Hello,

We supply process equipment to university cleanrooms and small pilot lines. Our customers keep asking for a floor-standing photoresist spin coater that one operator loads by hand, one substrate at a time. We expect to build 40 a year and want to make each for no more than 15,000 dollars, bought parts included.

It must take round wafers from 100 to 200 mm and 6 inch square masks, 6.35 mm thick. We need speeds up to 8,000 rpm, and a 200 mm wafer must get from rest to 3,000 rpm in half a second. One cycle wets with solvent, blows dry, dispenses, spreads and spins, each step with its own time and speed. Users choose among three resists, up to 30 mL a shot, and no late drop may fall on the wafer.

The floor space is 950 mm wide and 700 mm deep. Shelves hang at 1,300 mm, so nothing may rise above that, even when open. It goes over a raised floor, so please stay under 110 kg.

Each site has a 115 V outlet, of which we may use 10 A; nitrogen or dry air at 414 kPa and vacuum at 68 kPa below ambient, both on 1/4 inch tube; and two 4 inch exhaust ducts drawing 125 Pa, one for process vapour and one for cabinet air.

Waste goes into a standard 19 L pail inside the machine: rim 306 mm outside and 294 mm inside, 365 mm high. If the pail leaks, all of it must stay in the cabinet. Resist and PGMEA are the liquids, at 20 to 25 °C. Their vapour must not pass a fan or a motor.

The substrate must be covered while it turns. Opening the cover, an emergency stop or a power cut must stop it, and it must not come loose meanwhile.

We have our own machining, sheet metal, plastics and assembly, and the usual outside firms for castings, mouldings, rubber, finishing and electronics.

Regards

# The design

**What the numbers ask for**

A 6 inch mask is 215 mm across its corners, so the bowl's mouth must be wider than that. The 200 mm wafer sets the ramp. It weighs 53 g, so its inertia is ½ × 0.053 × 0.1² = 2.7 × 10⁻⁴ kg m². Reaching 3,000 rpm in half a second is 628 rad/s², or 0.17 N m. Chuck and shaft bring that to about 0.25 N m. The awkward part is the liquid: it falls from the bowl to the pail, and everything electrical must stay out of that path.

**Bowl on the left, controls on the right**

The bowl's flange and the console are each 390 mm wide. Side by side they fit a deck of 864 × 630 mm. Putting the console behind the bowl would save width, but the raised head swings back to 296 mm behind the spindle. With 195 mm of flange in front and a console 218 mm deep, that is 709 mm before any border, and only 700 mm is allowed.

Below the deck, the cabinet's front holds pumps and pail. A wall 450 mm behind the front carries valves, regulators and the motor's amplifier on a removable panel, and the house supplies arrive behind it.

**A light deck with a large hole in it**

A 10 mm steel deck plate would weigh 37 kg with the bowl's opening cut, and take the machine to about 109 kg dry, which leaves only 1 kg for the waste in the pail. A pan folded from 2 mm steel with a 100 mm apron weighs about 12 kg. Its 315 mm bowl opening leaves it weak in front, so a 50 × 50 mm folded beam is welded beneath to form a closed box. Four posts of 30 mm hang a 10 mm aluminium drive plate, two from the deck behind the bowl and two from this beam.

**Turning faster than the motor**

An ordinary 0.4 kW servo motor stops at 6,000 rpm, so coupling it directly misses 8,000. It would also block the shaft's lower end, where vacuum must enter. The motor therefore stands beside the spindle and drives it by a flat belt from a 48 mm pulley to a 24 mm one. With the 1 mm belt the ratio is 49/25 = 1.96, so 10,000 rpm needs only 5,100 at the motor. Its 1.27 N m becomes about 0.62 N m after belt losses.

The spindle is 420 stainless in two 6002 bearings, with a 4 mm vacuum bore. Its seal runs on a hardened 8 mm land, where 10,000 rpm means only 4.2 m/s. The chuck is 76.2 mm across, so even a 100 mm wafer overhangs it and keeps resist off its rim.

**A head that takes its nozzles away**

A hood lifted straight up would leave five nozzles over the wafer, ready to drip. A rear hinge opening 70° puts their tips about 117 mm behind the spindle axis. At 66° they would stand at 104 mm, only 4 mm outside a 200 mm wafer and over a mask's corner, which reaches 108 mm. An air cylinder of 25 mm bore and 50 mm stroke does this. It pulls with 412 mm² × 0.414 MPa = 170 N on a lever of at least 35.5 mm, or 6.0 N m. Hood, arm and nozzles, taken as 1.5 kg at 217 mm, ask 3.2 N m. A pilot-operated valve holds the head up without air or power.

**Metering three resists**

A pressurised bottle with a timed valve is simplest, but its dose changes with viscosity and level. Each resist instead gets a pump with a rolling diaphragm. The fold lies between a 54 mm pad and a 64 mm bore, so it sweeps π/4 × 59² = 2.73 mL per millimetre. The 14 mm stroke gives 38 mL, and a screw of 1 mm pitch sets the dose.

Air from the house supply drives the pumps. That saves three motors with their drivers, which serves the cost limit and keeps electricity off the pumps. A small suck-back valve then draws up to 0.04 mL back into a nozzle jet that holds 0.044 mL. Solvent comes under pressure and needs no pump, but a plain valve would leave its nozzle free to drip, so its bought valve draws back as it shuts.

**Where liquid and vapour go**

Thrown resist meets a lift-out splash ring, runs over a floor sloping 2° and falls down a drain pipe into the pail. The process duct draws vapour the same way, through the pail's lid. The fan moves cabinet air only.

The drain pipe slides up 125 mm, which leaves its end 13 mm above the lidded pail. The cabinet's floor, sill and walls are welded into a tub of 783 × 448 × 64 mm, or 22 L.

**Stopping**

A magnet under the hood's rim closes a reed switch under the deck. If the hood lifts, the emergency button is pressed or power fails, a relay cuts the motor from its amplifier and shorts its windings as a brake. The vacuum valve is open at rest, so the wafer stays held while house vacuum lasts.

**Materials and processes for forty a year**

- Cabinet and deck: low-carbon steel, laser cut, folded, welded and powder coated. This needs no tools. Stainless throughout would cost more and is kept mainly for places that resist or solvent reaches.
- Bowl, shaft guard and splash ring: 304, spun at 1.2 mm over simple formers. Drawing dies would not pay back.
- Hood: polypropylene, vacuum formed over one tool. This asks for draft and rounded edges. An injection mould of this size does not suit 40 a year.
- Pump diaphragms: moulded perfluoroelastomer, because the fold cannot be cut from sheet.
- Spindle, housings and pump metalwork: turned and milled from bar. Check valve bodies and seats are PCTFE, nozzles PTFE.

Motor, amplifier, fan, cylinder, bearings, seals, regulators, gauges, solenoid and air-piloted valves, relays and switches are bought.

**Building it**

The cabinet is welded and coated, then takes its loaded rear panel, lid and hose. The pumps follow on their shelves. The spindle drive is built on its plate and hung under the deck, and the deck is bolted on from below. Drain neck, bowl, splash ring and chuck drop in from above, and the drain pipe is pushed on from below. Head and console come last. The console's cover goes on once the wires are in.

**Check against the brief**

- Floor space 950 × 700 mm: met, 864 × 635 mm over the nameplate's screws, with room left for the mains cord beside and behind.
- Height 1,300 mm: met. The console reaches 1,095 mm and the raised hood about 1,170 mm.
- Mass 110 kg: met dry, on an estimate of 85 kg. A full pail adds about 19 kg and the resist bottles come on top, so in use it may pass the limit; to be weighed. The three full bottles and all that the changes below add must stay under 110 − 85 − 19 = 6 kg together.
- Substrates: met for wafers, missed for masks. The 240 mm mouth leaves 12 mm round a mask's corners, but masks still lack the chuck named below.
- 8,000 rpm: missed so far. The motor turns at 4,080, so the drive allows it, but smooth running isn't assured and is to be tested: the hung drive's first resonance is estimated near 107 Hz, or 6,400 rpm, inside the working range. Braces from the drive plate to the cabinet must raise it a fifth past 8,000 rpm, to 9,600, which takes (9,600/6,400)² = 2.25 times the stiffness; their place and section are to be worked out. The amplifier's speed limit, set to 4,080 at the motor, holds the spindle to 8,000, as the drive could reach 10,000. A mask must also be centred closely or run slower: 1 mm off centre it pulls sideways with 0.32 kg × 0.001 m × (838/s)² = 225 N, while the vacuum presses it down with only about 230 N. Masks need their own balanced chuck, with edge stops that centre them and bear this pull; its shape and weight are to be worked out.
- Ramp: met by calculation, 0.25 N m needed against 0.62.
- Five steps: met, each with its own timer and speed knob.
- Three resists, 30 mL: met, 38 mL each.
- No late drop: to be tested with real resists and solvent. All four liquid lines draw back, and the raised tips clear a 200 mm wafer by about 17 mm and a mask's corner by about 9 mm.
- Pail and spill: met by the sizes, with 13 mm above the lid and 22 L for 19, as long as the resist bottles standing in the tub displace less than 3 L. How the exhaust hose lies over the lidded pail is to be tried.
- 10 A: met. Amplifier 5, console 0.9 and fan 0.25 make 6.2 A behind an 8 A fuse.
- Air, vacuum and ducts: met, with 1/4 inch unions and two 101.6 mm collars.
- Vapour clear of fan and motor: met in normal running, as the process air passes neither. Missed after a spill or with the pail or a bottle open, since the fan moves the cabinet's air. Fan and motor must be walled off from the liquids and fed with outside air; their cooling is to be worked out. How much air the bowl gets, and that none leaks out round the spindle, is to be tested. The 40 mm drain bore is narrow, and about 35 m³/h is expected.
- Covered and stopping: missed in part. The hood has no lock. A mask should stop in about 0.6 s from 3,000 rpm, but full speed may take 3 s, so a hand could reach a turning wafer. The stopping is to be tested, and the hood needs a lock that holds, even without power, until the spindle stands still; its place, and how it senses standstill, are to be worked out. A house vacuum that fails with the power would also let the substrate go, so a vacuum tank behind a check valve, still to be sized, must hold it until standstill.
- 15,000 dollars: not costed. Plain steel outside the wet path, few tools and air-driven pumps serve it, but bought parts, our own work and the pieces still missing must be priced before release.

The model that follows doesn't yet have the drive's braces, the masks' chuck, the walls and outside air for fan and motor, the hood's lock or the vacuum tank, and I won't release it without them.

design.py (build123d, millimetres) builds the pieces and their assembly, and ends with product, the parts list, where each made piece names the folder of its shop programs. Its other words: bodies: what moves as one, the first standing still; joins: how the copies of a body hold; joints: a tree, each at 0 in the pose drawn; stops: copies that meet at the end of a range; loops: pins that close a linkage; couples: gears, screws, belts and cables; springs: their two ends; order: each copy with the way it comes from, and how far; show: about six seconds of the product at work; bends: pressed aside as the other moves; yearly: how many are made in a year; spec: the ratings, loads, sizes and flows of such a product; drives: what moves each axis; tools: tool points with their payload; harnesses: wires and cables with their ends, holds and runs, cut to length. Part 1 of 9:

FILE: design.py
"""Photoresist spin coater in a floor cabinet."""
import math

from build123d import *


UP, DOWN, LEFT, RIGHT, FRONT, BACK = (0, 0, 1), (0, 0, -1), (-1, 0, 0), (1, 0, 0), (0, -1, 0), (0, 1, 0)
ORIGIN = (0, 0, 0)
CUT = Mode.SUBTRACT

# Sheet, threads
THIN, THICK = 1.5, 2
CLEAR = {3: 3.4, 4: 4.5, 5: 5.5, 6: 6.6}
CLINCH_HOLE, STANDOFF_HOLE = 5.4, 4.2  # for M4 clinch nuts, and for M3 clinch nuts and standoffs
G_EIGHTH, G_PITCH = 9.73, 0.907  # G1/8 pipe thread
PITCH = {3: 0.5, 4: 0.7, 5: 0.8, 6: 1, 8: 1.25, G_EIGHTH: G_PITCH}
TUBE_D, FINE_D = 6.35, 4  # supply and resist lines; all other lines
FITTING_L, ELBOW_MOUTH, NUT_MOUTH = 16.7, (18.5, 0, 12), 4
RELIEF, RELIEF_W, THREAD_LEAD = 0.8, 2, 0.7  # depth and width of the relief, and the chamfer, of threads of 1 mm pitch
GLAND_DEPTH, GLAND_W = 1.2, 2  # the groove for an O-ring of 1.5
FERRULE, FINE_FERRULE, FERRULE_ANGLE = 8.6, 5.8, 60  # the mouths of the cones that close the ferrules on the two sizes of tube

# Cabinet
CAB_W, CAB_D, CAB_Z, SKIN = 824, 580, 15, 19
INNER_X = CAB_W / 2 - SKIN - THIN
FOOT_D, FOOT_H, FOOT_BASE, FOOT_STUD, WELD_NUT_HOLE = 40, 25, 13, 40, 10.5  # levelling feet in weld nuts DIN 929
FOOT_RIM, FOOT_FLATS, FOOT_SUNK = 5, 14, 10
FLOOR_Z = FOOT_H + THICK
FEET = [(x, y) for x in (-355, 355) for y in (-245, 245)]
RAIL_H, POST_W, RETURN = 76, 66, 20
TOP_FLANGE = 28
WALL_Y = 160
WINDOW_W, WINDOW_Z = 724, (307, 735)
PORT_Z, PORT_HOLE, CABINET_PORT_X, PROCESS_PORT_X = 217, 92, 8, 143
DUCT_D, DUCT_L, DUCT_FLANGE, DUCT_PITCH = 101.6, 30, 112, 88  # 4 inch duct
TIE_MOUNT_AT, COIL_D = (234, 15), 100
COUPLINGS, COUPLING_HEX = [(360, -60, 60), (95, -165, 45), (120, -258, 180)], 14  # where the pick-up tubes end, and their turn; all lie on the floor

# Deck
DECK_W, DECK_D, DECK_Z, APRON, DECK_R, DECK_LIP = 864, 630, 770, 100, 3, 16
UNDER_DECK = DECK_Z - THICK
CLEAT, CLEAT_X, CLEAT_STUDS = (24, 510, 3), 378, [(0, -220), (0, 0), (0, 235)]
BACK_CLEAT_AT, BACK_FLANGE_W = (-108, 175), 720  # the third cleat lies across, on the back wall's flange
BACK_CLEAT_STUDS = [(BACK_CLEAT_AT[0] - y, BACK_CLEAT_AT[1]) for _, y in CLEAT_STUDS]
BEAM, BEAM_Y = (724, 50, 50), -187  # with the deck it makes a closed box, which carries the front of the drive
BEAM_Z = UNDER_DECK - BEAM[2]
WALL_TOP = UNDER_DECK - CLEAT[2]
NAMEPLATE, NAMEPLATE_AT, NAMEPLATE_RIM, NAMEPLATE_SCREWS = (172, 60, 3), (300, 714), (4, 1), [(-66, 0), (66, 0)]

# Rear panel and what it carries, as (x, z)
PANEL_Y = WALL_Y + THIN
PANEL_W, PANEL_Z = 764, (288, 755)
PANEL_SCREWS = [(x, z) for x in (-257, -93, 93, 257) for z in (300, 745)] + [(x, z) for x in (-372, 372) for z in (450, 600)]
SPARE_HOLES = [(39, 390), (56, 398), (193, 453), (213, 434), (193, 406), (213, 388), (191, 335), (175, 329)]
SPARE_SCREWS = [(100, 525), (109, 515), (197, 524)]
UTILITY, UTILITY_AT = (150, 148), (-175, 383)
UTILITY_COLUMNS, UTILITY_TOP, UTILITY_PITCH, UTILITY_HOLE = (-132, -190, -225), 416, 23, 11.5
UTILITY_PORTS = [(x, UTILITY_TOP - row * UTILITY_PITCH) for x in UTILITY_COLUMNS for row in range(5)]
UNIONS = [UTILITY_PORTS[k] for k in (0, 1, 3, 5, 10)]  # vacuum, system gas, process nitrogen, liquid in, pressure out
UNION_THREAD, UNION_PITCH, UNION_HEX, UNION_ENDS = 11.11, 1.27, 15.9, (20, 28)  # 7/16-20, for 1/4 inch tube
TEE_BRANCH, TEE_ARM, TEE_L, TEE_PAD = 60, 42, 98, (5, 16)
TEE_STUB = (TUBE_D, 4.3, 42)  # stainless: it bears 4 N m, a tug of 90 N at the branch
HEAD_TIE_AT, HEAD_TIE_TURN = (-146, 512), 25
UTILITY_WINDOW = (-236, -120, 316, 438)
UTILITY_STUDS = [(UTILITY_AT[0] + side * x, z) for x, z in ((68, 320), (45, 448)) for side in (-1, 1)]
WALL_REGULATORS = [(-16, 385), (-27, 297), (44, 297), (115, 297)]
REG_REACH, REG_SEAT, REG_HOLE, REG_LEG, REG_SCREW, REG_PITCH, REG_ELBOW, REG_BOSS = 38, 20, 31, 50, 43, 24, 27, 20
MANIFOLDS, MANIFOLD_STATIONS, MANIFOLD_PITCH, MANIFOLD_SCREWS = [(-269, 445), (327, 482)], 6, 17, [(-13, -58), (-13, 58)]
MANIFOLD_X, MANIFOLD_L, MANIFOLD_T = (-20, 8), 128, 16
GALLERY, GALLERY_THREAD, OUTLET_Z, OUTLET_L, PORT_THREAD = 8.8, 8, 6, 11, 6  # G1/8 at both ends, M5 outlets
SOLENOID_X, SOLENOID_W, COIL_L = (-16, 2), 15, 29
SOLENOID_PORTS, SOLENOID_WAY, SOLENOID_SCREWS, SOLENOID_LEAD = (-3, -11), 2, [(-7, -5), (-7, 5)], (25, 0, 0.5)  # supply and outlet
FILTER_AT, FILTER_SCREWS = (-262, 338), [(-18, -12), (-18, 12)]
VACUUM_SWITCH_AT, SWITCH_PORT = (116, 388), (24, 12)
PURGE_SWITCH_AT = (-90, 565)
PILOT_VALVES, PILOT_TURNS, PILOT_PORT, PILOT_H = [(38, 505), (92, 492), (144, 505)], (38, 90, 140), (26, 14), 30
PILOT_THREAD, PILOT_THREAD_L, BREATHER, SOLVENT_H = 8, 9, (7, 16), 40  # the solvent valve is taller by its suck-back chamber
DISTRIBUTOR, DISTRIBUTOR_AT, DISTRIBUTOR_SCREWS, DISTRIBUTOR_Z = (64, 18, 20), (-90, 520), [(-21, 0), (21, 0)], 14
DISTRIBUTOR_PORTS = [((-DISTRIBUTOR[0] / 2, 0, DISTRIBUTOR_Z), LEFT), *[((x, -DISTRIBUTOR[1] / 2, DISTRIBUTOR_Z), FRONT) for x in (-14, 0, 14)],
                     ((DISTRIBUTOR[0] / 2, 0, DISTRIBUTOR_Z), RIGHT)]
COMB_AT, COMB_T, COMB_SCREWS, AIR_HOLE_AT = (-205, 590), 8, [(-33, 0), (33, 0)], (-20, 605)
AMP, AMP_AT, AMP_PLATE, AMP_SEAM = (187, 108, 62), (203.5, 629), (227, 108, 3), (2.5, 0.5)
AMP_SCREWS, AMP_TAPPED = [(x, z) for x in (-80, 80) for z in (-38, 38)], 12  # from behind
GUARD_X, GUARD_Z, GUARD_OFF, GUARD_T, GUARD_BEND = (56, 180), (561, 760), 70, 3, 4
GUARD_GAP, GUARD_POSTS, GUARD_SLOT = 7, [(68, 729), (168, 729)], 11  # no opening lets a finger of 12 pass
GUARD_SLOTS = [(622, 12)], [(704, 26), (720, 26), (742, 56)]  # left and right: each cable's height, and its distance from the panel
TERMINAL_AT, TERMINAL_SCREWS = (134, 711), [(-20, 0), (20, 0)]
GLAND_AT, FUSE_AT, EARTH_AT, PANEL_TIES = (86, 708), (72, 684), (74, 648), [(20, 622), (-110, 622), (-280, 622)]
BOND_AT, DECK_BOND_AT, WALL_BOND_AT, DECK_TIES = (296, 694), (250, 120), (60, 694), [(110, 74), (120, 36)]
REED_TIE_AT, WALL_TIES = (-335, 570), [(85, 690), (-40, 690)]  # the reed switch's lead, along the panel and the left wall
BRAKE, BRAKE_TIER, BRAKE_AT, BRAKE_STUDS = (60, 38, 20), (40, 38), (275, 88), [(-38, 0), (38, 0)]  # the brake relay hangs under the deck
RELAY, RELAY_AT, RELAY_SCREWS = (50, 33, 38), (226, 712), [(-30, 0), (30, 0)]
LOOM_DROP, LOOM_TIES, COMMAND_TIES = [(347, 702), (347, 642)], [(252, 524), (168, 540), (30, 548), (-145, 545)], [(333, 672), (333, 612)]
TIE_H, WASHER_T, RING_SEAT, RING_T = 10.5, 0.8, 4, 0.9  # a bundle over its mount; an earth stud's washer, first nut and ring terminal

# Bucket lid and exhaust hose
LID_D, LID_H, LID_WEB, LID_RIM, LID_EDGE, LID_AT = 314, 20, 9, 15, 3, (-75, -50)
LID_PORT, LID_TURN = (-15, -5), -33
LID_DRAIN, LID_T, LID_GROOVE = (70, 75), 3, 8
HOSE_D, HOSE_RIB, HOSE_RIBS, HOSE_CUFF = 105, 1, 52, 22
HOSE_LIE = [(-90, -55, 177), (46, -192, 139), (51, 53, 205), (159, -107, 130), (133, -224, -11), (337, 167, 167), (143, -28, 217)]

# Resist pumps: place, side of the wall, turn of the suck-back valve
PUMPS = [(-298, -222, -1, 0), (-298, -60, -1, -40), (344, 85, 1, 180)]
PUMP_Z, PUMP_D, PUMP_BODY_H, PUMP_H, STEM_D, STEM_L = 298, 86, 37, 64, 28, 113
STEM_SEAM, STEM_SEAM_Z = (1.1, 0.4), -101
PUMP_BORE, PUMP_FLOOR, PUMP_STROKE, PUMP_PAD, PUMP_ROD, PUMP_CIRCLE = 64, 7, 14, 54, 8, 76
DIAPHRAGM_T, SUCK_DIAPHRAGM_T = 1.25, 1
FOLD_DEPTH, FOLD_R = 4, 1.15
STEM_THREAD, SPRING_TOP, COLLAR_Z, ROD_END = 20, -12, -60, -70
ROD_THREAD, ROD_STUD, COLLAR_H, ROD_BUSH, ROD_RING_Z, TOMMY_HOLE, TOMMY_Z = 6, 15, 24, (10, 8), -5, 3, -50
PISTON_Z, PISTON_RIM, PISTON_HOLE, PISTON_SOCKET, PUMP_VENT, PUMP_VENT_Z = PUMP_FLOOR + 0.3, 7, 6.1, 10.2, 1.5, 27  # at any dose the piston starts over 1.3 mL of air
CLAMP_D, CLAMP_T, CLAMP_FLATS, CLAMP_BEAD, CLAMP_HUB, CLAMP_HUB_L, CLAMP_TAPPED = PUMP_PAD, 4, (46, 2.5), 16, 10, 15, 10
CLAMPED_T, SUCK_CLAMPED_T, STOP_RIM, RIM_ROOM = 0.8 * DIAPHRAGM_T, 0.8 * SUCK_DIAPHRAGM_T, 1, 0.3  # the diaphragms are squeezed by a fifth, until the rim round them seats
PISTON_GROOVE, SUCK_GROOVE = 59.7, 17.4  # the pistons' O-rings are squeezed by 14 and 13 per cent
DOSE_L, DOSE_FLOOR, DOSE_BORE, DOSE_HOLE, DOSE_SLOT, DOSE_LOCK_Z, STEM_VENT_Z = 27, 5, 14, 8.5, (2, 2), -107, -20
STROKE_SCREW_L = 20  # its shoulder
DOSE_Z = COLLAR_Z - COLLAR_H - STROKE_SCREW_L + PUMP_STROKE + DOSE_FLOOR  # set for the whole stroke; each turn outward takes 2.7 mL off the dose
PUMP_PORT, PUMP_AIR, RESIST_WAY, PORT_STUD = 20, 24, 4, 7
PORT_TAPPED, TAPER_TAPPED = 8, 9.5
PORT_BORE, PORT_LAND, PORT_NOSE = (8, 12.9), 10.8, 5.6  # an O-ring on each nose passes clear through the thread, and seals in the bore behind it
THROTTLE_L, SUCK_FOOT = 38, 17
CHECK_D, CHECK_H, CHECK_NECK, CHECK_CONE_Z, CHECK_SHOULDER, CHECK_COLLAR, CHECK_FLATS = 20, 55, 14, 17, 24, 8, 17
CHECK_THREAD, CHECK_NOSE, CHECK_RELIEF, TUBE_STUD, TUBE_SOCKET = 16, 10, 3, 11, (6.4, 8)  # the seat screws into the body, M16 x 1
BALL_D, BALL_LIFT, BALL_ROOM, SPRING_POCKET = 8, 3, (8.3, 6.4), (7.2, 12)  # the lifted ball meets the pocket's rim
FLUTE_D, FLUTE_L, FLUTES = 5, 14.5, (7.6, 3, 90)  # their circle, number and first angle
BALL_Z = BALL_D / 2 * (math.sqrt(2) - 1)  # in a seat of 90 degrees
SEAT_FOOT, BODY_FLATS_Z, SEAT_FLATS_Z = -CHECK_NOSE - CHECK_COLLAR, 10, -12
SHELF_Y, SHELF_END, SHELF_T = (-47, 52), 47, 3
SHELF_SCREWS = [(y, z) for y in (-30, 30) for z in (82, 110)]
PUMP_REG_Y, PUMP_REG_Z = 30, (10, -48)
SUCK_D, SUCK_T, SUCK_L, SUCK_R = 40, 22, 42, 4
SUCK_BORE, SUCK_DEPTH, SUCK_STROKE, SUCK_CIRCLE, SUCK_DISH, SUCK_INLET, SUCK_VENT_Z = 20, 22, 1, 32, (10, 2), (12, 5), 8
SUCK_ROOF = SUCK_DEPTH + 0.3  # the air reaches the piston's whole crown
SUCK_NOSE = 4  # the whole stroke draws back 0.04 mL, less than the nozzle's jet holds
SUCK_PORT_Z, SUCK_PORT_SEAT, SUCK_WAY = 25, (10, 1), 2.5
SUCK_PORT = (0, SUCK_D / 2 - SUCK_PORT_SEAT[1], SUCK_PORT_Z)
DRAWBACK_BORE, DRAWBACK_THREAD, DRAWBACK_TAPPED, DRAWBACK_CORE = 6, 8, 7, 9.5  # M8 x 1, and the depths of its thread and tap drill
DRAWBACK_L, DRAWBACK_TIP, DRAWBACK_RING_Z, DRAWBACK_SLOT = 23, 15.5, 8.5, (1.5, 1.5)
PUMP_SPRING = {"wire": 2.2, "outer": 18, "active_coils": 11, "free_length": 72, "fitted_length": SPRING_TOP - COLLAR_Z}  # 113 to 179 N; less 40 of the seals, 27 to 51 kPa of suction at most
SUCK_SPRING = {"wire": 1.4, "outer": 16, "active_coils": 3.5, "free_length": 22, "fitted_length": SUCK_DEPTH - 10}  # 31 N, against 10 of the seal
CHECK_SPRING = {"wire": 0.3, "outer": 7, "active_coils": 5, "free_length": 12, "fitted_length": 7.95}  # opens at 7 kPa

# Bowl, about the spindle's axis
SPINDLE_AT = (-205, 0)
BOWL_FLANGE, BOWL_FLANGE_R = 390, 85
BOWL_T, BOWL_R, BOWL_LOW_R, BOWL_LIP_R, BOWL_Z, LEDGE_Z = 1.2, 157, 149, 142, 682, 745
BOWL_FLOOR_Z, BOWL_FALL, SKIRT_R, SKIRT_Z, SKIRT_H = 690, 2, 78, 685, 12  # the floor falls by so many degrees toward the drain
BOWL_BOND_AT, BOWL_BOND_HOLE, BOWL_EARTH_AT, STUD_COLLAR = (178, -60), 14, (125, -125), 1  # earth studs under the flange and in the deck
RING_MOUTH, RING_TOP = 240, 784
GUARD_TOP, GUARD_MOUTH_R, GUARD_NECK_R, GUARD_NECK_Z = 754, 13, 18, 743  # the shaft guard's neck rises 8 into the chuck's skirt
DRAIN_AT, DRAIN_D, DRAIN_END = (75, -90), 50, 283
DRAIN_SPIGOT, DRAIN_SPIGOT_L, DRAIN_MOUTH_Z, DRAIN_WAY = 45, 27, 686.7, 40
DRAIN_BORE, DRAIN_PIPE_L, DRAIN_LEAD_IN = 46.4, 232, (1, 3)  # the pipe slides on the neck: pushed right up, it clears a 19 L pail with its lid
NECK_D, NECK_L, NECK_HOLE, NECK_HEAD, NECK_SOCKET = 46, 170, 48, (54, 22), (46, 16)
NECK_FLANGE, NECK_CIRCLE = (76, 6), (65, 3)  # three screws hold the neck down while the pipe is pushed up
NECK_GROOVE, NECK_RING_Z = (43.1, 2.7), -162  # for an O-ring 43 x 2

# Spindle drive
PLATE_X, PLATE_D, PLATE_Z, PLATE_T = (-155, 245), 280, 640, 10
PLATE_TOP = PLATE_Z + PLATE_T
REAR_POSTS, FRONT_POSTS = ([(x, y) for x in (-125, 125)] for y in (125, BEAM_Y))  # beside the back wall, and under the beam
POST_D, POST_THREAD_L, PLATE_EAR = 30, 16, (60, 18)  # an ear's width, and its reach past the post
BEARING_BORE, BEARING_D, BEARING_W, WAVE_H = 15, 32, 9, 1.6  # bearing 6002
INNER_LAND, SHIELD_BORE, BEARING_FLOAT = 20.4, 21, 0.4
HOUSING_D, HOUSING_H, HOUSING_SPIGOT, SPIGOT_L, HOUSING_CIRCLE, CAP_D, CAP_CIRCLE, CAP_T = 52, 80, 50, 6, 64, 48, 40, 4
LOWER_BEARING_Z = WAVE_H - SPIGOT_L
CIRCLIP_T, CIRCLIP_GROOVE, CIRCLIP_SLOT = 1.2, 33.7, 1.3  # DIN 472, 32
CIRCLIPS = [(0, 0, z) for z in (HOUSING_H - BEARING_W, LOWER_BEARING_Z + BEARING_W + BEARING_FLOAT + CIRCLIP_T)]
SPINDLE_WAIST, SPINDLE_FLAT, SPINDLE_THREAD, SPINDLE_THREAD_L = (12, 64), (8, 0.5), 12, 11
VACUUM_BORE, PIN_ROOM, DRIVE_PIN_HOLE = 4, (6, 22), 2.98
NOSE_D, NOSE_TOP, DRIVE_PIN_Z, CHUCK_RING_Z, SEAL_LAND = 12, 756, 740.5, 750, 8
CHUCK_D, CHUCK_Z, CHUCK_H = 76.2, 765, 28
CHUCK_HUB, CHUCK_SLOT, CHUCK_GROOVES, CHUCK_GROOVE = 22, (3.1, 6), (33, 23, 13), (1.5, 0.5)
CHUCK_SKIRT, CHUCK_RECESS, CHUCK_DRIP_Z = 52, (46, 10), -19
WAFER_D, WAFER_T, WAFER_FLAT = 100, 0.525, 32.5  # SEMI M1 wafer
MOTOR_X, MOTOR_SQ, MOTOR_CIRCLE, MOTOR_SPIGOT, MOTOR_SHAFT, MOTOR_PLATE_W, MOTOR_PLATE_T = 196.5, 60, 70, 50, 14, 96, 8
TENSIONER, TENSIONER_X, TENSIONER_SCREWS, JACK_Z, JACK_L = (12, 30, 12), 134, [(0, -9), (0, 9)], 6.5, 25
MOTOR_SLOTS = [(x, y) for x in (-35, 35) for y in (-50, 50)]
PURGE_Z, PURGE_SEAT, PURGE_TAPPED, PURGE_CORE = 58, (14, 1), 5.5, 7.6  # the housing's port is blind
PURGE_PORT = (0, HOUSING_D / 2 - PURGE_SEAT[1], PURGE_Z)
PURGE_WAY, PURGE_SLOT, CAP_RECESS = 2.5, 3, (26, 1)  # up through the housing's wall, and in under the cap, over the bearing
PURGE_ORIFICE, BLEED_ORIFICE = 1, 0.4  # ahead of the motor, and behind the switch
MOTOR_PURGES = [((-MOTOR_SQ / 2, 0, -70), LEFT), ((MOTOR_SQ / 2, 0, -30), RIGHT)]  # inlet and outlet
PULLEY_Z, SPINDLE_PULLEY, MOTOR_PULLEY, BELT_W, BELT_T, SET_SCREW_Z = 610, 24, 48, 10, 1, 18.5
PULLEY_W, CROWN, SPINDLE_HUB, MOTOR_HUB, MOTOR_PULLEY_L, KEYWAY = 14, 0.25, 28, 30, 23, (5, 9.3)
SEAL_Z, SEAL_EAR, SEAL_SCREWS, SENSOR_Y, SENSOR_SCREWS, DISC_T = 595, 6, [(0, -48), (0, 48)], 33, [(0, -7), (0, 1)], 1
SEAL_D, SEAL_W, SEAL_BOSS, SEAL_ROOM, SEAL_BRIDGE = 22, 7, (30, 22), (12, 15), (32, 112)
SEAL_POST, SEAL_POST_BORE, SEAL_DOWEL = 14, 5.3, (8, 5)  # the posts' ends sit in H7 holes and centre the seal on the spindle
SEAL_PRESS, THICK_WASHER = 0.1, (15, 5.3, 2)  # the seal's case is so much over size; DIN 7349 washers bridge the H7 holes
TRAP, TRAP_BOWL, TRAP_AT = (30, 30, 20), (28, 55), (120, 82)
GAS_FILTER, GAS_FILTER_AT, HANGING_SCREWS = (50, 20, 20), (190, 118), [(-10, 0), (10, 0)]  # it and the trap hang under the plate
BELT_GUARD_X, BELT_GUARD_Y, BELT_GUARD_H, BELT_GUARD_SCREWS = (-33, 252), 62, 61, [(x, y) for x in (0, 200) for y in (-74, 74)]
LEAD_HOLE, LEAD_HOLE_AT = 10, (30, BELT_GUARD_Y, -36)  # for the light barrier's lead
FAN_X, PLENUM_H, GRILLE_T = -95, 24, 1.5
FAN_SLOT, FAN_SLOT_PITCH, FAN_SLOTS = (80, 8), 18, 5

# Process head, about the spindle's axis
HOOD_Z, HOOD_RIM, HOOD_T, RIM_BEND = 786, 14, 2.8, 3
HOOD_FOOT, HOOD_CROWN, HOOD_H, HOOD_SLOPE, HOOD_EDGE = (304, 298, 72), (268, 262, 56), 130, 2.5, 10
RECESS_W, RECESS_Y, RECESS_Z, RECESS_EDGE = 102, -50, 900, 5
NOTCH_W, NOTCH_Y, NOTCH_DEPTH, NOTCH_R = 98, 124, 20, 4  # the arm and the tubes come in here
HOOD_BOLTS, HOOD_SCREWS, HOLDER_SCREWS = [(-36, 108), (36, 108)], [(x, y) for x in (-38, 38) for y in (0, 45)], [(-18, -43), (18, -43)]
PIVOT_Y, PIVOT_Z, PIVOT_D, LEVER, HEAD_OPEN = 217, 812, 10, (35.5, 25), 70  # so far open, the nozzles' tips clear a mask's corner by 9
ARM_W, ARM_T, KNUCKLE_T, KNUCKLE_GAP, BRIDGE_Z, KNUCKLE_SCREWS = 96, 5, 24, 56, (31, 41), [(-34, 51), (34, 51)]
ARM_TOP = RECESS_Z - HOOD_T
KNUCKLE_TOP, KNUCKLE_R, KNUCKLE_BEVEL, LUG_T, LUG_R, LUG_RELIEF = 60, 6.5, 4, 9.6, 9.5, 0.5
STAND_W, STAND_SCREWS = 124, [(x, y) for x in (-35, 35) for y in (-12, 12)]
STAND_D, STAND_TOP, STAND_FOOT, STAND_BEVEL, STAND_GAP = 40, 13, 10, 12, ARM_W + 2.4
PIVOT_PLATE, PIVOT_PLATE_Y = (100, 92, 10), 22
CYLINDER_Y = PIVOT_Y + LEVER[0]
CYLINDER_Z = 714
HANGER_X, HANGER_D, HANGER_FOOT, HANGER_BOSS, HANGER_SEAT, HANGER_SCREWS = (19, 39), 34, -12, 20, 8.1, [(29, -10), (29, 10)]
REED, REED_AT, REED_Z, REED_HOLE = (8, 36), (-152, -112), DECK_Z - 1, 16  # it finds the hood's magnet through the bowl's flange, and is set to open within 6 of lift
REED_NUT, REED_DROP, REED_BRACKET_W = (13, 4), 22, 14
MAGNET, MAGNET_CUP, MAGNET_POCKET = (5, 8), (9, 9), (5.1, 8.1)
HOLDING_PILOT = (18.5, 0, 22)  # the mouth of the holding valve's pilot port
NOZZLE_LEAN, NOZZLE_REACH, NOZZLE_TURNS = 25, 46, (150, 210, 90, 330, 30)  # all five aim at the chuck's middle, so far from their seats
NOZZLE_D, NOZZLE_COLLAR, NOZZLE_FLATS, NOZZLE_THREAD, NOZZLE_SHANK, NOZZLE_L = 15, 17, (12, 10), 8, 13, 22
NOZZLE_WAY, RESIST_JET, FINE_JET, FINE_SOCKET = 3.5, (2, 14), (1, 9), (4.1, 8)
NOZZLE_Z, NOZZLE_SEAT, HOLDER_W, HOLDER_T, HOLDER_LEG = 811, (16, 9), 66, 14, 12
LINES, LINE_Y = [(-18, TUBE_D), (-9, TUBE_D), (0, TUBE_D), (9, FINE_D), (18, FINE_D)], -5  # three resists, solvent and nitrogen cross the pivot here
LINE_HOLES = [round(d + 0.06, 1) for _, d in LINES]
LINE_SLOT = (52, 16, 4.5)  # the lines slide through deck and stand

# Console: (u, v) lie on its leaning face, w stands out of it
CONSOLE_AT, CONSOLE_W, CONSOLE_D, CONSOLE_H, LEAN, CHEEK_T, CHEEK_EDGE = (199, 92, 855), 390, 218, 240, 12, 12, 1.5
CASE_X = CONSOLE_W / 2 - CHEEK_T
CASE_Z, CASE_BACK = (3, 232), 214
PEDESTAL_W, PEDESTAL_Y, PEDESTAL_FRONT, PEDESTAL_SLOPE = 358, (-30, 214), 66, 38
PEDESTAL_H = CONSOLE_AT[2] + CASE_Z[0] - DECK_Z
PEDESTAL_SCREWS = [(x, y) for x in (-140, 140) for y in (-16, 200)]
BASE_SCREWS = [(x, y) for x in (-150, 150) for y in (65, 202)]
CABLE_HOLE, CABLE_HOLES = 26, [(-52, 51), (128, 51)]  # for mains and for 24 V
CONSOLE_TIE_AT, CONTROLS_TIE_AT = (-52, 86), (128, 42)
CONSOLE_BONDS, CONTROLS_BOND_AT, COVER_BOND_AT = [(-50, 151), (-10, 68)], (70, 45), (-50, 120)  # earth studs
FACE_V, FACE_W, DOOR_W, PANE_T, PANE_V, DOOR_RAIL_V, DOOR_PIVOT = (14, 241), -34, -3, 4, (22, 222), (188, 222), (201, -11)
PANE_NOTCH, PANE_NOTCH_R, LOCK_V = (-48, 111), 10, 62
DOOR_RAIL_T, PANE_SCREWS, DOOR_PIN_SEAT, HINGE_D = 8, [(u, 200) for u in (-160, 0, 160)], (3.98, 10), 8  # the hinges' knurls bite into both seats
DOOR_PLAY, STOP_PIN, STOP_PIN_HOLE = 0.5, 6, 5.98
DOOR_OPEN, DOOR_STOP = 90, (DOOR_PIVOT[0] - (DOOR_RAIL_T + STOP_PIN) / 2, DOOR_PIVOT[1] - 17)  # the rail's back meets a pin in each cheek
STEP_U = [-27 + 42.5 * k for k in range(5)]
TOP_ROW, KNOB_ROW, TIMER_ROW = 175, 135, 86
KNOBS, KNOB_D, KNOB_H, DIAL_D, DIAL_WINDOW = [(u, KNOB_ROW) for u in [-61] + STEP_U], 27, 21, 19, (13, 4.5)
POT_BUSH, POT_PEG, POT_TURNS = 10, (9, 0), 10
TIMERS, TIMER_CUT = [(u + 5, TIMER_ROW) for u in STEP_U], (16, 13)
BUTTONS = [(u, TOP_ROW) for u in STEP_U] + [(u, v) for v in (93, 66) for u in (-146, -108, -70)]
LENSES = ["Grey"] * 5 + ["White", "White", "Red", "Start", "Emergency", "Orange"]
BUTTON_USES = ["solvent", "nitrogen", "dispense", "spread", "spin", "power", "vacuum", "stop", "start", "emergency", "reset"]
BUTTON_STROKE, MOMENTARY = 2, ("stop", "start", "reset")  # these spring back, all others latch
TOGGLES, TOGGLE_PIVOT, TOGGLE_THROW = [(u, TOP_ROW) for u in (-145, -101, -65)], 4, 12
TOGGLE_USES = ["head", "dose", "pump"]
TACHO_AT, TACHO_CUT = (-120, KNOB_ROW), (74, 25)
SUPPLY_AT, SUPPLY_SCREWS = (-118, 148), [(x, y) for x in (-37, 37) for y in (-31, 31)]
BOARD, BOARD_R, BOARD_HOLE, BOARD_AT, BOARD_LIFT = (200, 110, 1.6), 2, 3.2, (65, 138), 10
BOARD_SCREWS = [(x, y) for x in (-95, 0, 95) for y in (-50, 50)]

# Terminals of the controls, in each one's own frame
BUTTON_LUGS = {name: (2.5 * k - 3.75, 0, -33) for k, name in enumerate(("C", "NO", "NC", "lamp"))}  # the lamp lies between NO and its own lug
TOGGLE_LUGS = {name: (0, 4.7 * k - 4.7, -17) for k, name in enumerate(("up", "C", "down"))}
POT_LUGS = {name: (3 * k - 3, 0, -14) for k, name in enumerate(("foot", "wiper", "top"))}
TIMER_DEPTH, TIMER_TONGUE, TACHO_DEPTH, SOCKET_H = 30, 6, 40, 7
TIMER_PADS = {name: (2 * k - 6, 0, -TIMER_DEPTH - TIMER_TONGUE) for k, name in enumerate(("tens", "units", "tenths", "bit 1", "bit 2", "bit 4", "bit 8"))}
SUPPLY_POLES = {name: (41, 9.5 * k - 19, 18) for k, name in enumerate(("L", "N", "PE", "-V", "+V"))}
SWITCH_TABS = {name: (x, 24, 30) for name, x in (("C", -5), ("NO", 5))}
RELAY_POLES = {"line": ((-RELAY[0] / 2, -8, 26), LEFT), "load": ((-RELAY[0] / 2, 8, 26), LEFT), "coil": ((RELAY[0] / 2, 0, 26), RIGHT)}  # two of each, 8 apart
BRAKE_PITCH = 10
BRAKE_POLES = {"common": ((-BRAKE[0] / 2, 0, 11), LEFT, 3), "make": ((-BRAKE_TIER[0] / 2, 0, 28), LEFT, 3),
               "break": ((BRAKE_TIER[0] / 2, 0, 28), RIGHT, 3), "coil": ((BRAKE[0] / 2, 0, 11), RIGHT, 2)}  # each row's middle, way out and number
BARRIER_LEAD = (6, 2, 9)

# The valves from below, and the sequencer's headers: reference, place of pin 1, turn, nets
LEFT_VALVES, RIGHT_VALVES = ["PUMP2", "PUMP1", "SUCK2", "SUCK1", "NITROGEN", "SOLVENT"], ["SUCK3", "PUMP3", "HEAD_DOWN", "RELEASE", "HEAD_UP", "HEAD_FREE"]
STEPS, SPEEDS, BCD = [f"STEP{n}" for n in range(1, 6)], [f"SPEED{n}" for n in range(1, 6)], [f"BCD{n}" for n in (1, 2, 4, 8)]
CHOICES = ["HEAD_AUTO", "DOSE_AUTO", "FIRST_PUMP", "THIRD_PUMP"]
HEADERS = {
    "Supply": ("J1", (-93, 27), 270, ["SUPPLY", "GND"]),
    "Main buttons": ("J2", (-93, -25), 90, ["STANDBY", "+24V", "VACUUM", "NO_EMERGENCY", "ARMED", "SAFE", "READY", "RUN", "RESET", "GND"]),
    "Tachometer": ("J3", (-93, 6), 90, ["+24V", "PULSE", "GND"]),
    "Top row": ("J4", (93, 12), 90, ["TOGGLES", *CHOICES, "+24V", "GND", *STEPS]),
    "Knobs": ("J5", (93, -24), 90, ["RAMP_FOOT", "RAMP_TOP", "RAMP", "GND", *SPEEDS, "+10V"]),
    "Valves": ("J6", (-41, 47), 0, ["GND", *LEFT_VALVES, *RIGHT_VALVES, "GND"]),
    "Sensors": ("J7", (8, 47), 0, ["+24V", "PULSE", "GND", "SAFE", "READY", "ARMED", "HEAD_SHUT"]),
    "Amplifier": ("J8", (62, 47), 0, ["GND", "GND", "COMMAND", "ENABLE"]),
    **{f"Timer {n + 1}": (f"J{9 + n}", (u - BOARD_AT[0] - 6, -38), 0, [*[f"DIGIT{3 * n + k}" for k in (1, 2, 3)], *BCD]) for n, (u, _) in enumerate(TIMERS)},
}

# Pressure gauges
GAUGE_D = 39  # outside diameter of the case
GAUGE_DEPTH = 26  # depth of the case
GAUGE_TD = 9.73  # thread diameter
GAUGE_PITCH = 0.907  # thread pitch
GAUGE_TL = 10  # length of the stud with its tip
GAUGE_TIP = 2  # length of the tip that centres the washer
GAUGE_TIPD = 4  # diameter of the tip
GAUGE_SW = 14  # across the spanner flats
GAUGE_NECK = 8  # from the thread's shoulder to the back of the case
GAUGE_REST = 135  # pointer at zero, anticlockwise from the top

# Cooling fan
FAN_S = 120  # side of the square frame
FAN_T = 38  # depth of the frame
FAN_P = 105  # pitch of the four screw holes
FAN_HOLE = 4.3  # screw hole
FAN_FL = 5  # thickness of each of the two flanges
FAN_BORE = 115  # air duct's inner diameter
FAN_HUB = 64  # rotor hub's diameter
FAN_BLADES = 5  # blades
FAN_ARMS = 3  # struts that hold the motor
FAN_ARM = 5  # depth of the struts
FAN_WIRE = 1.7  # lead's outer diameter
FAN_EARTH = (38, -55)  # earth screw in the lower flange

# Head cylinder, ISO 6432
RAM_BORE = 25  # piston diameter
RAM_STROKE = 50  # stroke
RAM_TUBE = 26.5  # barrel diameter
RAM_D = 30  # end caps' diameter
RAM_CAP = 17  # end caps' length
RAM_BE = 22  # nose thread
RAM_BP = 1.5  # its pitch
RAM_BF = 22  # its length
RAM_ROD = 10  # rod diameter
RAM_WF = 28  # shoulder to the rod's thread, drawn in
RAM_KK = 10  # rod thread
RAM_PITCH = 1.25  # its pitch
RAM_AM = 22  # its length
RAM_SW = 9  # rod's spanner flats
RAM_PIVOT = 126  # shoulder to the rear pivot, with the stroke
RAM_EW = 16  # rear eye's width
RAM_CD = 8  # rear pivot's hole
RAM_EYE = 12  # rear eye's radius
RAM_PORT = 9.73  # port thread's outside diameter

# Pivot bushes
BUSH_BORE = 10  # shaft diameter
BUSH_OD = 12  # housing bore
BUSH_L = 10  # length in all, flange included
BUSH_FLANGE = 18  # flange diameter
BUSH_T = 1  # flange thickness
BUSH_CH = 0.8  # length of the lead-in outside

# Mains terminal strip
STRIP_POLES = 6  # poles
STRIP_PITCH = 10  # pitch
STRIP_L = 59  # length
STRIP_W = 19  # width, along the wires
STRIP_H = 15.5  # height
STRIP_HOLE = 3.2  # fixing hole between poles
STRIP_TUBE = 5.4  # brass tube diameter
STRIP_BORE = 3.5  # wire hole
STRIP_SCREW = 3  # clamp screw thread
STRIP_HEAD = 4.8  # clamp screw's head, slotted, held in its shaft
STRIP_SY = 4.8  # screws from the middle, along the wires


# ---------------------------------------------------------------- features

def facing(at, way, across=None):
    """A place whose z points along way."""
    return Location(Plane(origin=at, x_dir=across or (BACK if abs(way[0]) > 0.9 else RIGHT), z_dir=way))


def level(points, z, about=(0, 0)):
    return [(about[0] + x, about[1] + y, z) for x, y in points]


def upright(points, y, about=(0, 0)):
    return [(about[0] + x, y, about[1] + z) for x, z in points]


def square(side):
    return [(x * side / 2, y * side / 2) for x in (-1, 1) for y in (-1, 1)]


def circle(d, count, start=0):
    turns = [math.radians(start + 360 * k / count) for k in range(count)]
    return [(d / 2 * math.cos(a), d / 2 * math.sin(a)) for a in turns]


def block(x0, x1, y0, y1, z0, z1, mode=Mode.ADD):
    with Locations(((x0 + x1) / 2, (y0 + y1) / 2, (z0 + z1) / 2)):
        Box(abs(x1 - x0), abs(y1 - y0), abs(z1 - z0), mode=mode)


def slab(w, d, r, z0, z1, at=(0, 0), mode=Mode.ADD):
    with BuildSketch(Plane.XY.offset(z0)) as outline:
        with Locations(at):
            RectangleRounded(w, d, r)
    extrude(outline.sketch, amount=z1 - z0, mode=mode)


def boss(d, length, points=(ORIGIN,), way=UP, mode=Mode.ADD):
    with Locations(*[facing(p, way) for p in points]):
        Cylinder(d / 2, length, align=(Align.CENTER, Align.CENTER, Align.MIN), mode=mode)


def drill(d, depth, points=(ORIGIN,), way=UP):
    boss(d, depth, points, way, CUT)


def tap(m, depth, points=(ORIGIN,), way=UP):
    """Blind threads, drilled three pitches deeper."""
    drill(m, depth, points, way)
    drill(round(m - PITCH[m], 1), round(depth + 3 * PITCH[m], 1), points, way)


def hexagon(flats, length, at=ORIGIN, way=UP, mode=Mode.ADD):
    with BuildSketch(Plane(facing(at, way))) as outline:
        RegularPolygon(flats / 2, 6, major_radius=False)
    extrude(outline.sketch, amount=length, mode=mode)


def turned(*profile, mode=Mode.ADD):
    """A profile of (radius, z) turned about z; a third number makes the way to that point an arc that bulges so far."""
    with BuildSketch(Plane.XZ) as outline:
        with BuildLine():
            for a, b in zip(profile, (*profile[1:], profile[0])):
                SagittaArc(a[:2], b[:2], -b[2]) if len(b) > 2 else Line(a[:2], b)
        make_face()
    revolve(outline.sketch, Axis.Z, mode=mode)


def stud(d, root, tip):
    """The profile of a thread of 1 mm pitch, from the relief at its shoulder to the chamfer at its tip."""
    r, way = d / 2, math.copysign(1, tip - root)
    return [(r - RELIEF, root), (r - RELIEF, root + way * RELIEF_W), (r, root + way * RELIEF_W), (r, tip - way * THREAD_LEAD), (r - THREAD_LEAD, tip)]


def nose(root, way, start=0):
    """The profile of a land that starts so deep in a port, and of the nose that carries its O-ring; root is the port's mouth."""
    r, land = PORT_BORE[0] / 2 - 0.05, root + way * PORT_LAND
    return [(r, root + way * start), (r, land), (PORT_NOSE / 2, land), (PORT_NOSE / 2, land + way * GLAND_W)]


def ferrule(d, at=ORIGIN, way=DOWN, mode=CUT):
    """The cone of a ferrule or of its seat."""
    with Locations(facing(at, way)):
        Cone(d / 2, 0, d / 2 / math.tan(math.radians(FERRULE_ANGLE / 2)), align=(Align.CENTER, Align.CENTER, Align.MIN), mode=mode)


def socket(pins, mouth):
    """The shroud of a JST XH header."""
    with Locations(mouth):
        Box(2.5 * pins + 4, 7.4, SOCKET_H, align=(Align.CENTER, Align.CENTER, Align.MAX))
        Box(2.5 * pins + 2.6, 6, 5.2, align=(Align.CENTER, Align.CENTER, Align.MAX), mode=CUT)


def section(plane, line, t, r):
    """The section of a sheet, t thick, that lies on the left of a line, with bends of inside radius r."""
    points = [Vector(*p) for p in line]
    ways = [(b - a).normalized() for a, b in zip(points, points[1:])]
    lefts = [Vector(-w.Y, w.X) for w in ways]
    edges = [Edge.make_line(points[k], points[k] + lefts[k] * t) for k in (0, -1)]
    for off in (0, t):
        last = points[0] + lefts[0] * off
        for k in range(1, len(ways)):
            a, b = lefts[k - 1], lefts[k]
            reach = r + t if ways[k - 1].cross(ways[k]).Z > 0 else -r
            centre = points[k] + (a + b) * (reach / (1 + a.dot(b)))
            arc = [centre + n * (off - reach) for n in (a, (a + b).normalized(), b)]
            edges += [Edge.make_line(last, arc[0]), Edge.make_three_point_arc(*arc)]
            last = arc[2]
        edges.append(Edge.make_line(last, points[-1] + lefts[-1] * off))
    return plane * Face(Wire(edges))


def fold(plane, line, t, start, end, r=None):
    """Folded sheet, from start to end along the plane's normal."""
    extrude(section(plane.offset(start), line, t, r or t), amount=end - start, dir=plane.z_dir)


def pan(w, d, h, t, r, lip=0):
    """A pan, its face on z = 0 and four sides folded down, with closed corners; front and back may have a lip."""
    x, y, bend = w / 2, d / 2, r + t
    line = [(y, -h), (y, 0), (-y, 0), (-y, -h)]
    fold(Plane.YZ, [(y - lip, -h), *line, (lip - y, -h)] if lip else line, t, bend - x, x - bend, r)
    fold(Plane.XZ, [(x, -h), (x, 0), (-x, 0), (-x, -h)], t, bend - y, y - bend, r)
    for side in (-1, 1):
        block(-x, x, side * y, side * (y - t), -h + (bend if lip else 0), -bend)
        block(side * x, side * (x - t), t + 0.2 - y, y - t - 0.2, -h, -bend)


# ---------------------------------------------------------------- cabinet and deck

def make_floor_pan():
    with BuildPart() as p:
        pan(2 * INNER_X, CAB_D - 2 * THIN, FLOOR_Z - CAB_Z, THICK, THICK)
        drill(WELD_NUT_HOLE, THICK, level(FEET, 0), DOWN)
    return p.part


def shelf_holes(side, x):
    return [(x, y + dy, PUMP_Z + dz) for _, y, wall, _ in PUMPS if wall == side for dy, dz in SHELF_SCREWS]


def make_side_wall(side):
    """The inner face lies on x = 0."""
    flange = CAB_D / 2 - RETURN - 4
    with BuildPart() as p:
        fold(Plane.XZ, [(side * THIN, CAB_Z), (side * THIN, WALL_TOP), (side * (THIN - TOP_FLANGE), WALL_TOP)][::side], THIN, -flange, flange)
        block(0, side * THIN, -CAB_D / 2, CAB_D / 2, CAB_Z, WALL_TOP - 4)
        drill(CLINCH_HOLE, THIN, shelf_holes(side, 0), (side, 0, 0))
        drill(8, THIN, level(CLEAT_STUDS, WALL_TOP, (side * (CLEAT_X - INNER_X), 0)), DOWN)
        if side > 0:
            drill(4, THIN, [(0, *WALL_BOND_AT)], RIGHT)  # earth stud
    return p.part


def make_left_wall():
    return make_side_wall(-1)


def make_right_wall():
    return make_side_wall(1)


def make_side_skin():
    with BuildPart() as p:
        pan(UNDER_DECK - CAB_Z, CAB_D, SKIN, THIN, THIN)
    return p.part


def make_front_rail():
    with BuildPart() as p:
        fold(Plane.YZ, [(RETURN, RAIL_H), (0, RAIL_H), (0, 0)], THIN, -INNER_X, INNER_X)
    return p.part


def make_front_post():
    x = POST_W / 2
    with BuildPart() as p:
        fold(Plane.XY, [(-x, RETURN), (-x, 0), (x, 0), (x, RETURN)], THIN, 0, UNDER_DECK - CAB_Z - 2 * RAIL_H)
    return p.part


def make_back_wall():
    with BuildPart() as p:
        fold(Plane.XY, [(-INNER_X, RETURN), (-INNER_X, 0), (INNER_X, 0), (INNER_X, RETURN)], THIN, FLOOR_Z, WALL_TOP - 4)
        fold(Plane.YZ, [(TOP_FLANGE, WALL_TOP), (0, WALL_TOP), (0, WINDOW_Z[1])], THIN, -BACK_FLANGE_W / 2, BACK_FLANGE_W / 2)
        drill(8, THIN, level(BACK_CLEAT_STUDS, WALL_TOP, (0, -WALL_Y)), DOWN)
        block(-WINDOW_W / 2, WINDOW_W / 2, 0, THIN, *WINDOW_Z, CUT)
        drill(CLINCH_HOLE, THIN, upright(PANEL_SCREWS, 0), BACK)
        for x in (CABINET_PORT_X, PROCESS_PORT_X):
            drill(PORT_HOLE, THIN, [(x, 0, PORT_Z)], BACK)
            drill(CLEAR[4], THIN, upright(square(DUCT_PITCH), 0, (x, PORT_Z)), BACK)
    return p.part


def make_deck():
    x, y = SPINDLE_AT
    with BuildPart() as p:
        pan(DECK_W, DECK_D, APRON, THICK, DECK_R, DECK_LIP)
        drill(2 * BOWL_R + 1, THICK, [(x, y, 0)], DOWN)
        drill(6, THICK, level(REAR_POSTS, 0, SPINDLE_AT), DOWN)  # clinch studs, under the bowl's flange
        drill(4, THICK, level([BOWL_EARTH_AT], 0, SPINDLE_AT), DOWN)
        drill(BOWL_BOND_HOLE, THICK, level([BOWL_BOND_AT], 0, SPINDLE_AT), DOWN)
        drill(REED_HOLE, THICK, level([REED_AT], 0, SPINDLE_AT), DOWN)
        pivot_holes(THICK, x, PIVOT_Y)
        drill(CLEAR[4], THICK, level(PEDESTAL_SCREWS, 0, CONSOLE_AT), DOWN)
        drill(CABLE_HOLE, THICK, level(CABLE_HOLES, 0, CONSOLE_AT), DOWN)
        drill(4, THICK, level([DECK_BOND_AT], 0) + level(BRAKE_STUDS, 0, BRAKE_AT), DOWN)  # clinch studs, under the pedestal
        drill(CLINCH_HOLE, THICK, upright(NAMEPLATE_SCREWS, -DECK_D / 2, (NAMEPLATE_AT[0], NAMEPLATE_AT[1] - DECK_Z)), BACK)
    return p.part


def make_deck_cleat():
    w, length, t = CLEAT
    with BuildPart() as p:
        slab(w, length, 3, 0, t)
        drill(6, t, level(CLEAT_STUDS, 0))
    return p.part


def make_deck_beam():
    """Its floor is z = 0, on the cabinet's middle; it is fitted with its sides up."""
    with BuildPart() as p:
        pan(*BEAM, THICK, THICK)
        drill(6, THICK, level(FRONT_POSTS, 0, (SPINDLE_AT[0], -BEAM_Y)), DOWN)  # clinch studs
    return p.part


def make_nameplate():
    (w, h, t), (rim, sunk) = NAMEPLATE, NAMEPLATE_RIM
    with BuildPart() as p:
        slab(w, h, 3, 0, t)
        slab(w - 2 * rim, h - 2 * rim, 3, t - sunk, t, mode=CUT)
        drill(CLEAR[4], t, level(NAMEPLATE_SCREWS, 0))
    return p.part

def make_foot():
    """The top of its hexagon is z = 0."""
    standing = (Align.CENTER, Align.CENTER, Align.MIN)
    with BuildPart() as p:
        with Locations((0, 0, -FOOT_BASE)):
            Cylinder(FOOT_D / 2, FOOT_RIM, align=standing)
            fillet(p.edges().sort_by(Axis.Z)[-1], 2)
            chamfer(p.edges().sort_by(Axis.Z)[0], 0.6)
            with Locations((0, 0, FOOT_RIM)):
                Cone(0.36 * FOOT_D, 0.58 * FOOT_FLATS, 2, align=standing)
        with BuildSketch():
            RegularPolygon(FOOT_FLATS / 2, 6, major_radius=False)
        extrude(amount=-6)
        drill(8, FOOT_SUNK, way=DOWN)
    return p.part


def make_foot_stud():
    with BuildPart() as p:
        boss(8, FOOT_SUNK + FOOT_STUD, [(0, 0, -FOOT_SUNK)])
        chamfer(p.edges().group_by(Axis.Z)[-1], 0.75)
    return p.part


def make_weld_nut():
    with BuildPart() as p:
        add(make_nut(8, 14, 5.7))
        boss(WELD_NUT_HOLE - 0.1, 0.8, way=DOWN)
        drill(8, 0.8, way=DOWN)
    return p.part


def make_tie_mount():
    with BuildPart() as p:
        slab(28, 28, 2, 0, 2)
        slab(12, 12, 1, 2, 6)
        block(-6, 6, -2.5, 2.5, 2, 4, CUT)
    return p.part


# ---------------------------------------------------------------- exhaust
# The bowl is exhausted along a closed path: drain pipe, waste pail, hose, house exhaust. The second duct draws from the cabinet.
# The fan moves only cabinet air, past the spindle's housing and the motor.

def make_duct_flange():
    with BuildPart() as p:
        slab(DUCT_FLANGE, DUCT_FLANGE, 3, 0, THIN)
        drill(DUCT_D - 2 * THIN, THIN)
        drill(CLEAR[4], THIN, level(square(DUCT_PITCH), 0))
    return p.part


def make_tube(d, bore, length):
    with BuildPart() as p:
        boss(d, length)
        drill(bore, length)
    return p.part


def make_duct_collar():
    return make_tube(DUCT_D, DUCT_D - 2 * THIN, DUCT_L)


def make_bucket_lid():
    """The groove under the rim takes a 19 L pail."""
    r, plug = LID_D / 2, LID_D / 2 - LID_T - LID_GROOVE
    with BuildPart() as p:
        turned((0, LID_WEB - LID_T), (plug, LID_WEB - LID_T), (plug, LID_H - LID_T), (r - LID_T, LID_H - LID_T), (r - LID_T, 0), (r, 0), (r, LID_H), (r - LID_RIM, LID_H), (r - LID_RIM, LID_WEB), (0, LID_WEB))
        fillet(p.edges().filter_by(GeomType.CIRCLE).group_by(Axis.Z)[-1], LID_EDGE)
        drill(PORT_HOLE, LID_H, level([LID_PORT], 0))
        drill(DRAIN_D + 2, LID_H, level([LID_DRAIN], 0))
        drill(CLEAR[4], LID_H, level(circle(DUCT_PITCH * math.sqrt(2), 4, 45 + LID_TURN), 0, LID_PORT))
    return p.part


HOSE_START = Vector(LID_AT[0] + LID_PORT[0], LID_AT[1] + LID_PORT[1], FLOOR_Z + LID_WEB + THIN + DUCT_L)
HOSE_END = Vector(PROCESS_PORT_X, WALL_Y - THIN - DUCT_L, PORT_Z)


def make_exhaust_hose():
    path = Edge.make_bezier(*[Vector(q) - HOSE_START for q in (HOSE_START, *HOSE_LIE, HOSE_END)])
    frames, across = [], Vector(LEFT)
    for k in range(2 * HOSE_RIBS + 1):  # the wire's helix is drawn as rings
        way = path % (k / 2 / HOSE_RIBS)
        across = (across - way * across.dot(way)).normalized()
        frames.append(Plane(path @ (k / 2 / HOSE_RIBS), across, way))
    first, last = frames[0].offset(-HOSE_CUFF), frames[-1].offset(HOSE_CUFF)
    faces, mouths = [], []
    for d in (HOSE_D, DUCT_D):
        ribs = [Wire.make_circle(d / 2 + HOSE_RIB * (k % 2), f) for k, f in enumerate(frames)]
        rings = [Wire.make_circle(d / 2, first), *ribs, Wire.make_circle(d / 2, last)]
        faces += [f for f in Solid.make_loft(rings, ruled=True).faces() if len(f.edges()) > 1]
        mouths.append((rings[0], rings[-1]))
    with BuildPart() as p:
        add(Solid(Shell(faces + [Face(outer, [inner]) for outer, inner in zip(*mouths)])).fix(), clean=False)
    return p.part


def make_hose_clamp():
    with BuildPart() as p:
        boss(HOSE_D + 1.6, 9)
        boss(9, 22, [(HOSE_D / 2 + 4.8, -11, 4.5)], BACK)
        hexagon(7, 5, (HOSE_D / 2 + 4.8, 11, 4.5), BACK)
        drill(HOSE_D, 9)
    return p.part


# ---------------------------------------------------------------- rear panel

def bracket_screws(x, z):
    return [(x + side * REG_PITCH / 2, z + REG_SEAT + REG_SCREW) for side in (-1, 1)]


def panel_nuts(y):
    return (upright([q for at in WALL_REGULATORS for q in bracket_screws(*at)], y) + [q for at in MANIFOLDS for q in upright(MANIFOLD_SCREWS, y, at)]
            + upright(GUARD_POSTS, y) + upright(COMB_SCREWS, y, COMB_AT) + upright(RELAY_SCREWS, y, RELAY_AT))


def single_screws(y):
    return upright(PILOT_VALVES + [VACUUM_SWITCH_AT, PURGE_SWITCH_AT], y)


def unit_screws(y):
    return upright(FILTER_SCREWS, y, FILTER_AT) + upright(DISTRIBUTOR_SCREWS, y, DISTRIBUTOR_AT)


def make_rear_panel():
    x0, x1, z0, z1 = UTILITY_WINDOW
    with BuildPart() as p:
        block(-PANEL_W / 2, PANEL_W / 2, 0, THICK, *PANEL_Z)
        block(x0, x1, 0, THICK, z0, z1, CUT)
        block(COMB_AT[0] - 25, COMB_AT[0] + 25, 0, THICK, COMB_AT[1] - 6, COMB_AT[1] + 6, CUT)
        fillet(p.edges().filter_by(Axis.Y), 3)
        drill(CLEAR[4], THICK, upright(PANEL_SCREWS + SPARE_HOLES, 0) + upright(AMP_SCREWS, 0, AMP_AT) + single_screws(0) + unit_screws(0), BACK)
        drill(CABLE_HOLE, THICK, upright([AIR_HOLE_AT], 0), BACK)
        drill(CLINCH_HOLE, THICK, panel_nuts(0), BACK)
        drill(4.8, THICK, upright(UTILITY_STUDS, 0), BACK)
        drill(STANDOFF_HOLE, THICK, upright(TERMINAL_SCREWS, 0, TERMINAL_AT) + upright(SPARE_SCREWS, 0), BACK)
        drill(4, THICK, upright([EARTH_AT, BOND_AT], 0), BACK)  # clinch studs
        drill(16.2, THICK, upright([GLAND_AT], 0), BACK)
        drill(12.2, THICK, upright([FUSE_AT], 0), BACK)
    return p.part


def make_utility_plate():
    w, h = UTILITY
    with BuildPart() as p:
        block(-w / 2, w / 2, 0, THICK, -h / 2, h / 2)
        fillet(p.edges().filter_by(Axis.Y), 3)
        drill(UTILITY_HOLE, THICK, upright(UTILITY_PORTS, 0, (-UTILITY_AT[0], -UTILITY_AT[1])), BACK)
    return p.part


def make_bulkhead_union():
    out, inside = UNION_ENDS
    with BuildPart() as p:
        add(make_nut(UNION_THREAD - 2, UNION_HEX, 6))
        boss(UNION_THREAD, out + inside, [(0, 0, -inside)])
        drill(4.8, out + inside, [(0, 0, -inside)])
        drill(TUBE_D, 11, [(0, 0, -inside), (0, 0, out - 11)])
        ferrule(FERRULE, (0, 0, out))
        ferrule(FERRULE, (0, 0, -inside), UP)
    return p.part
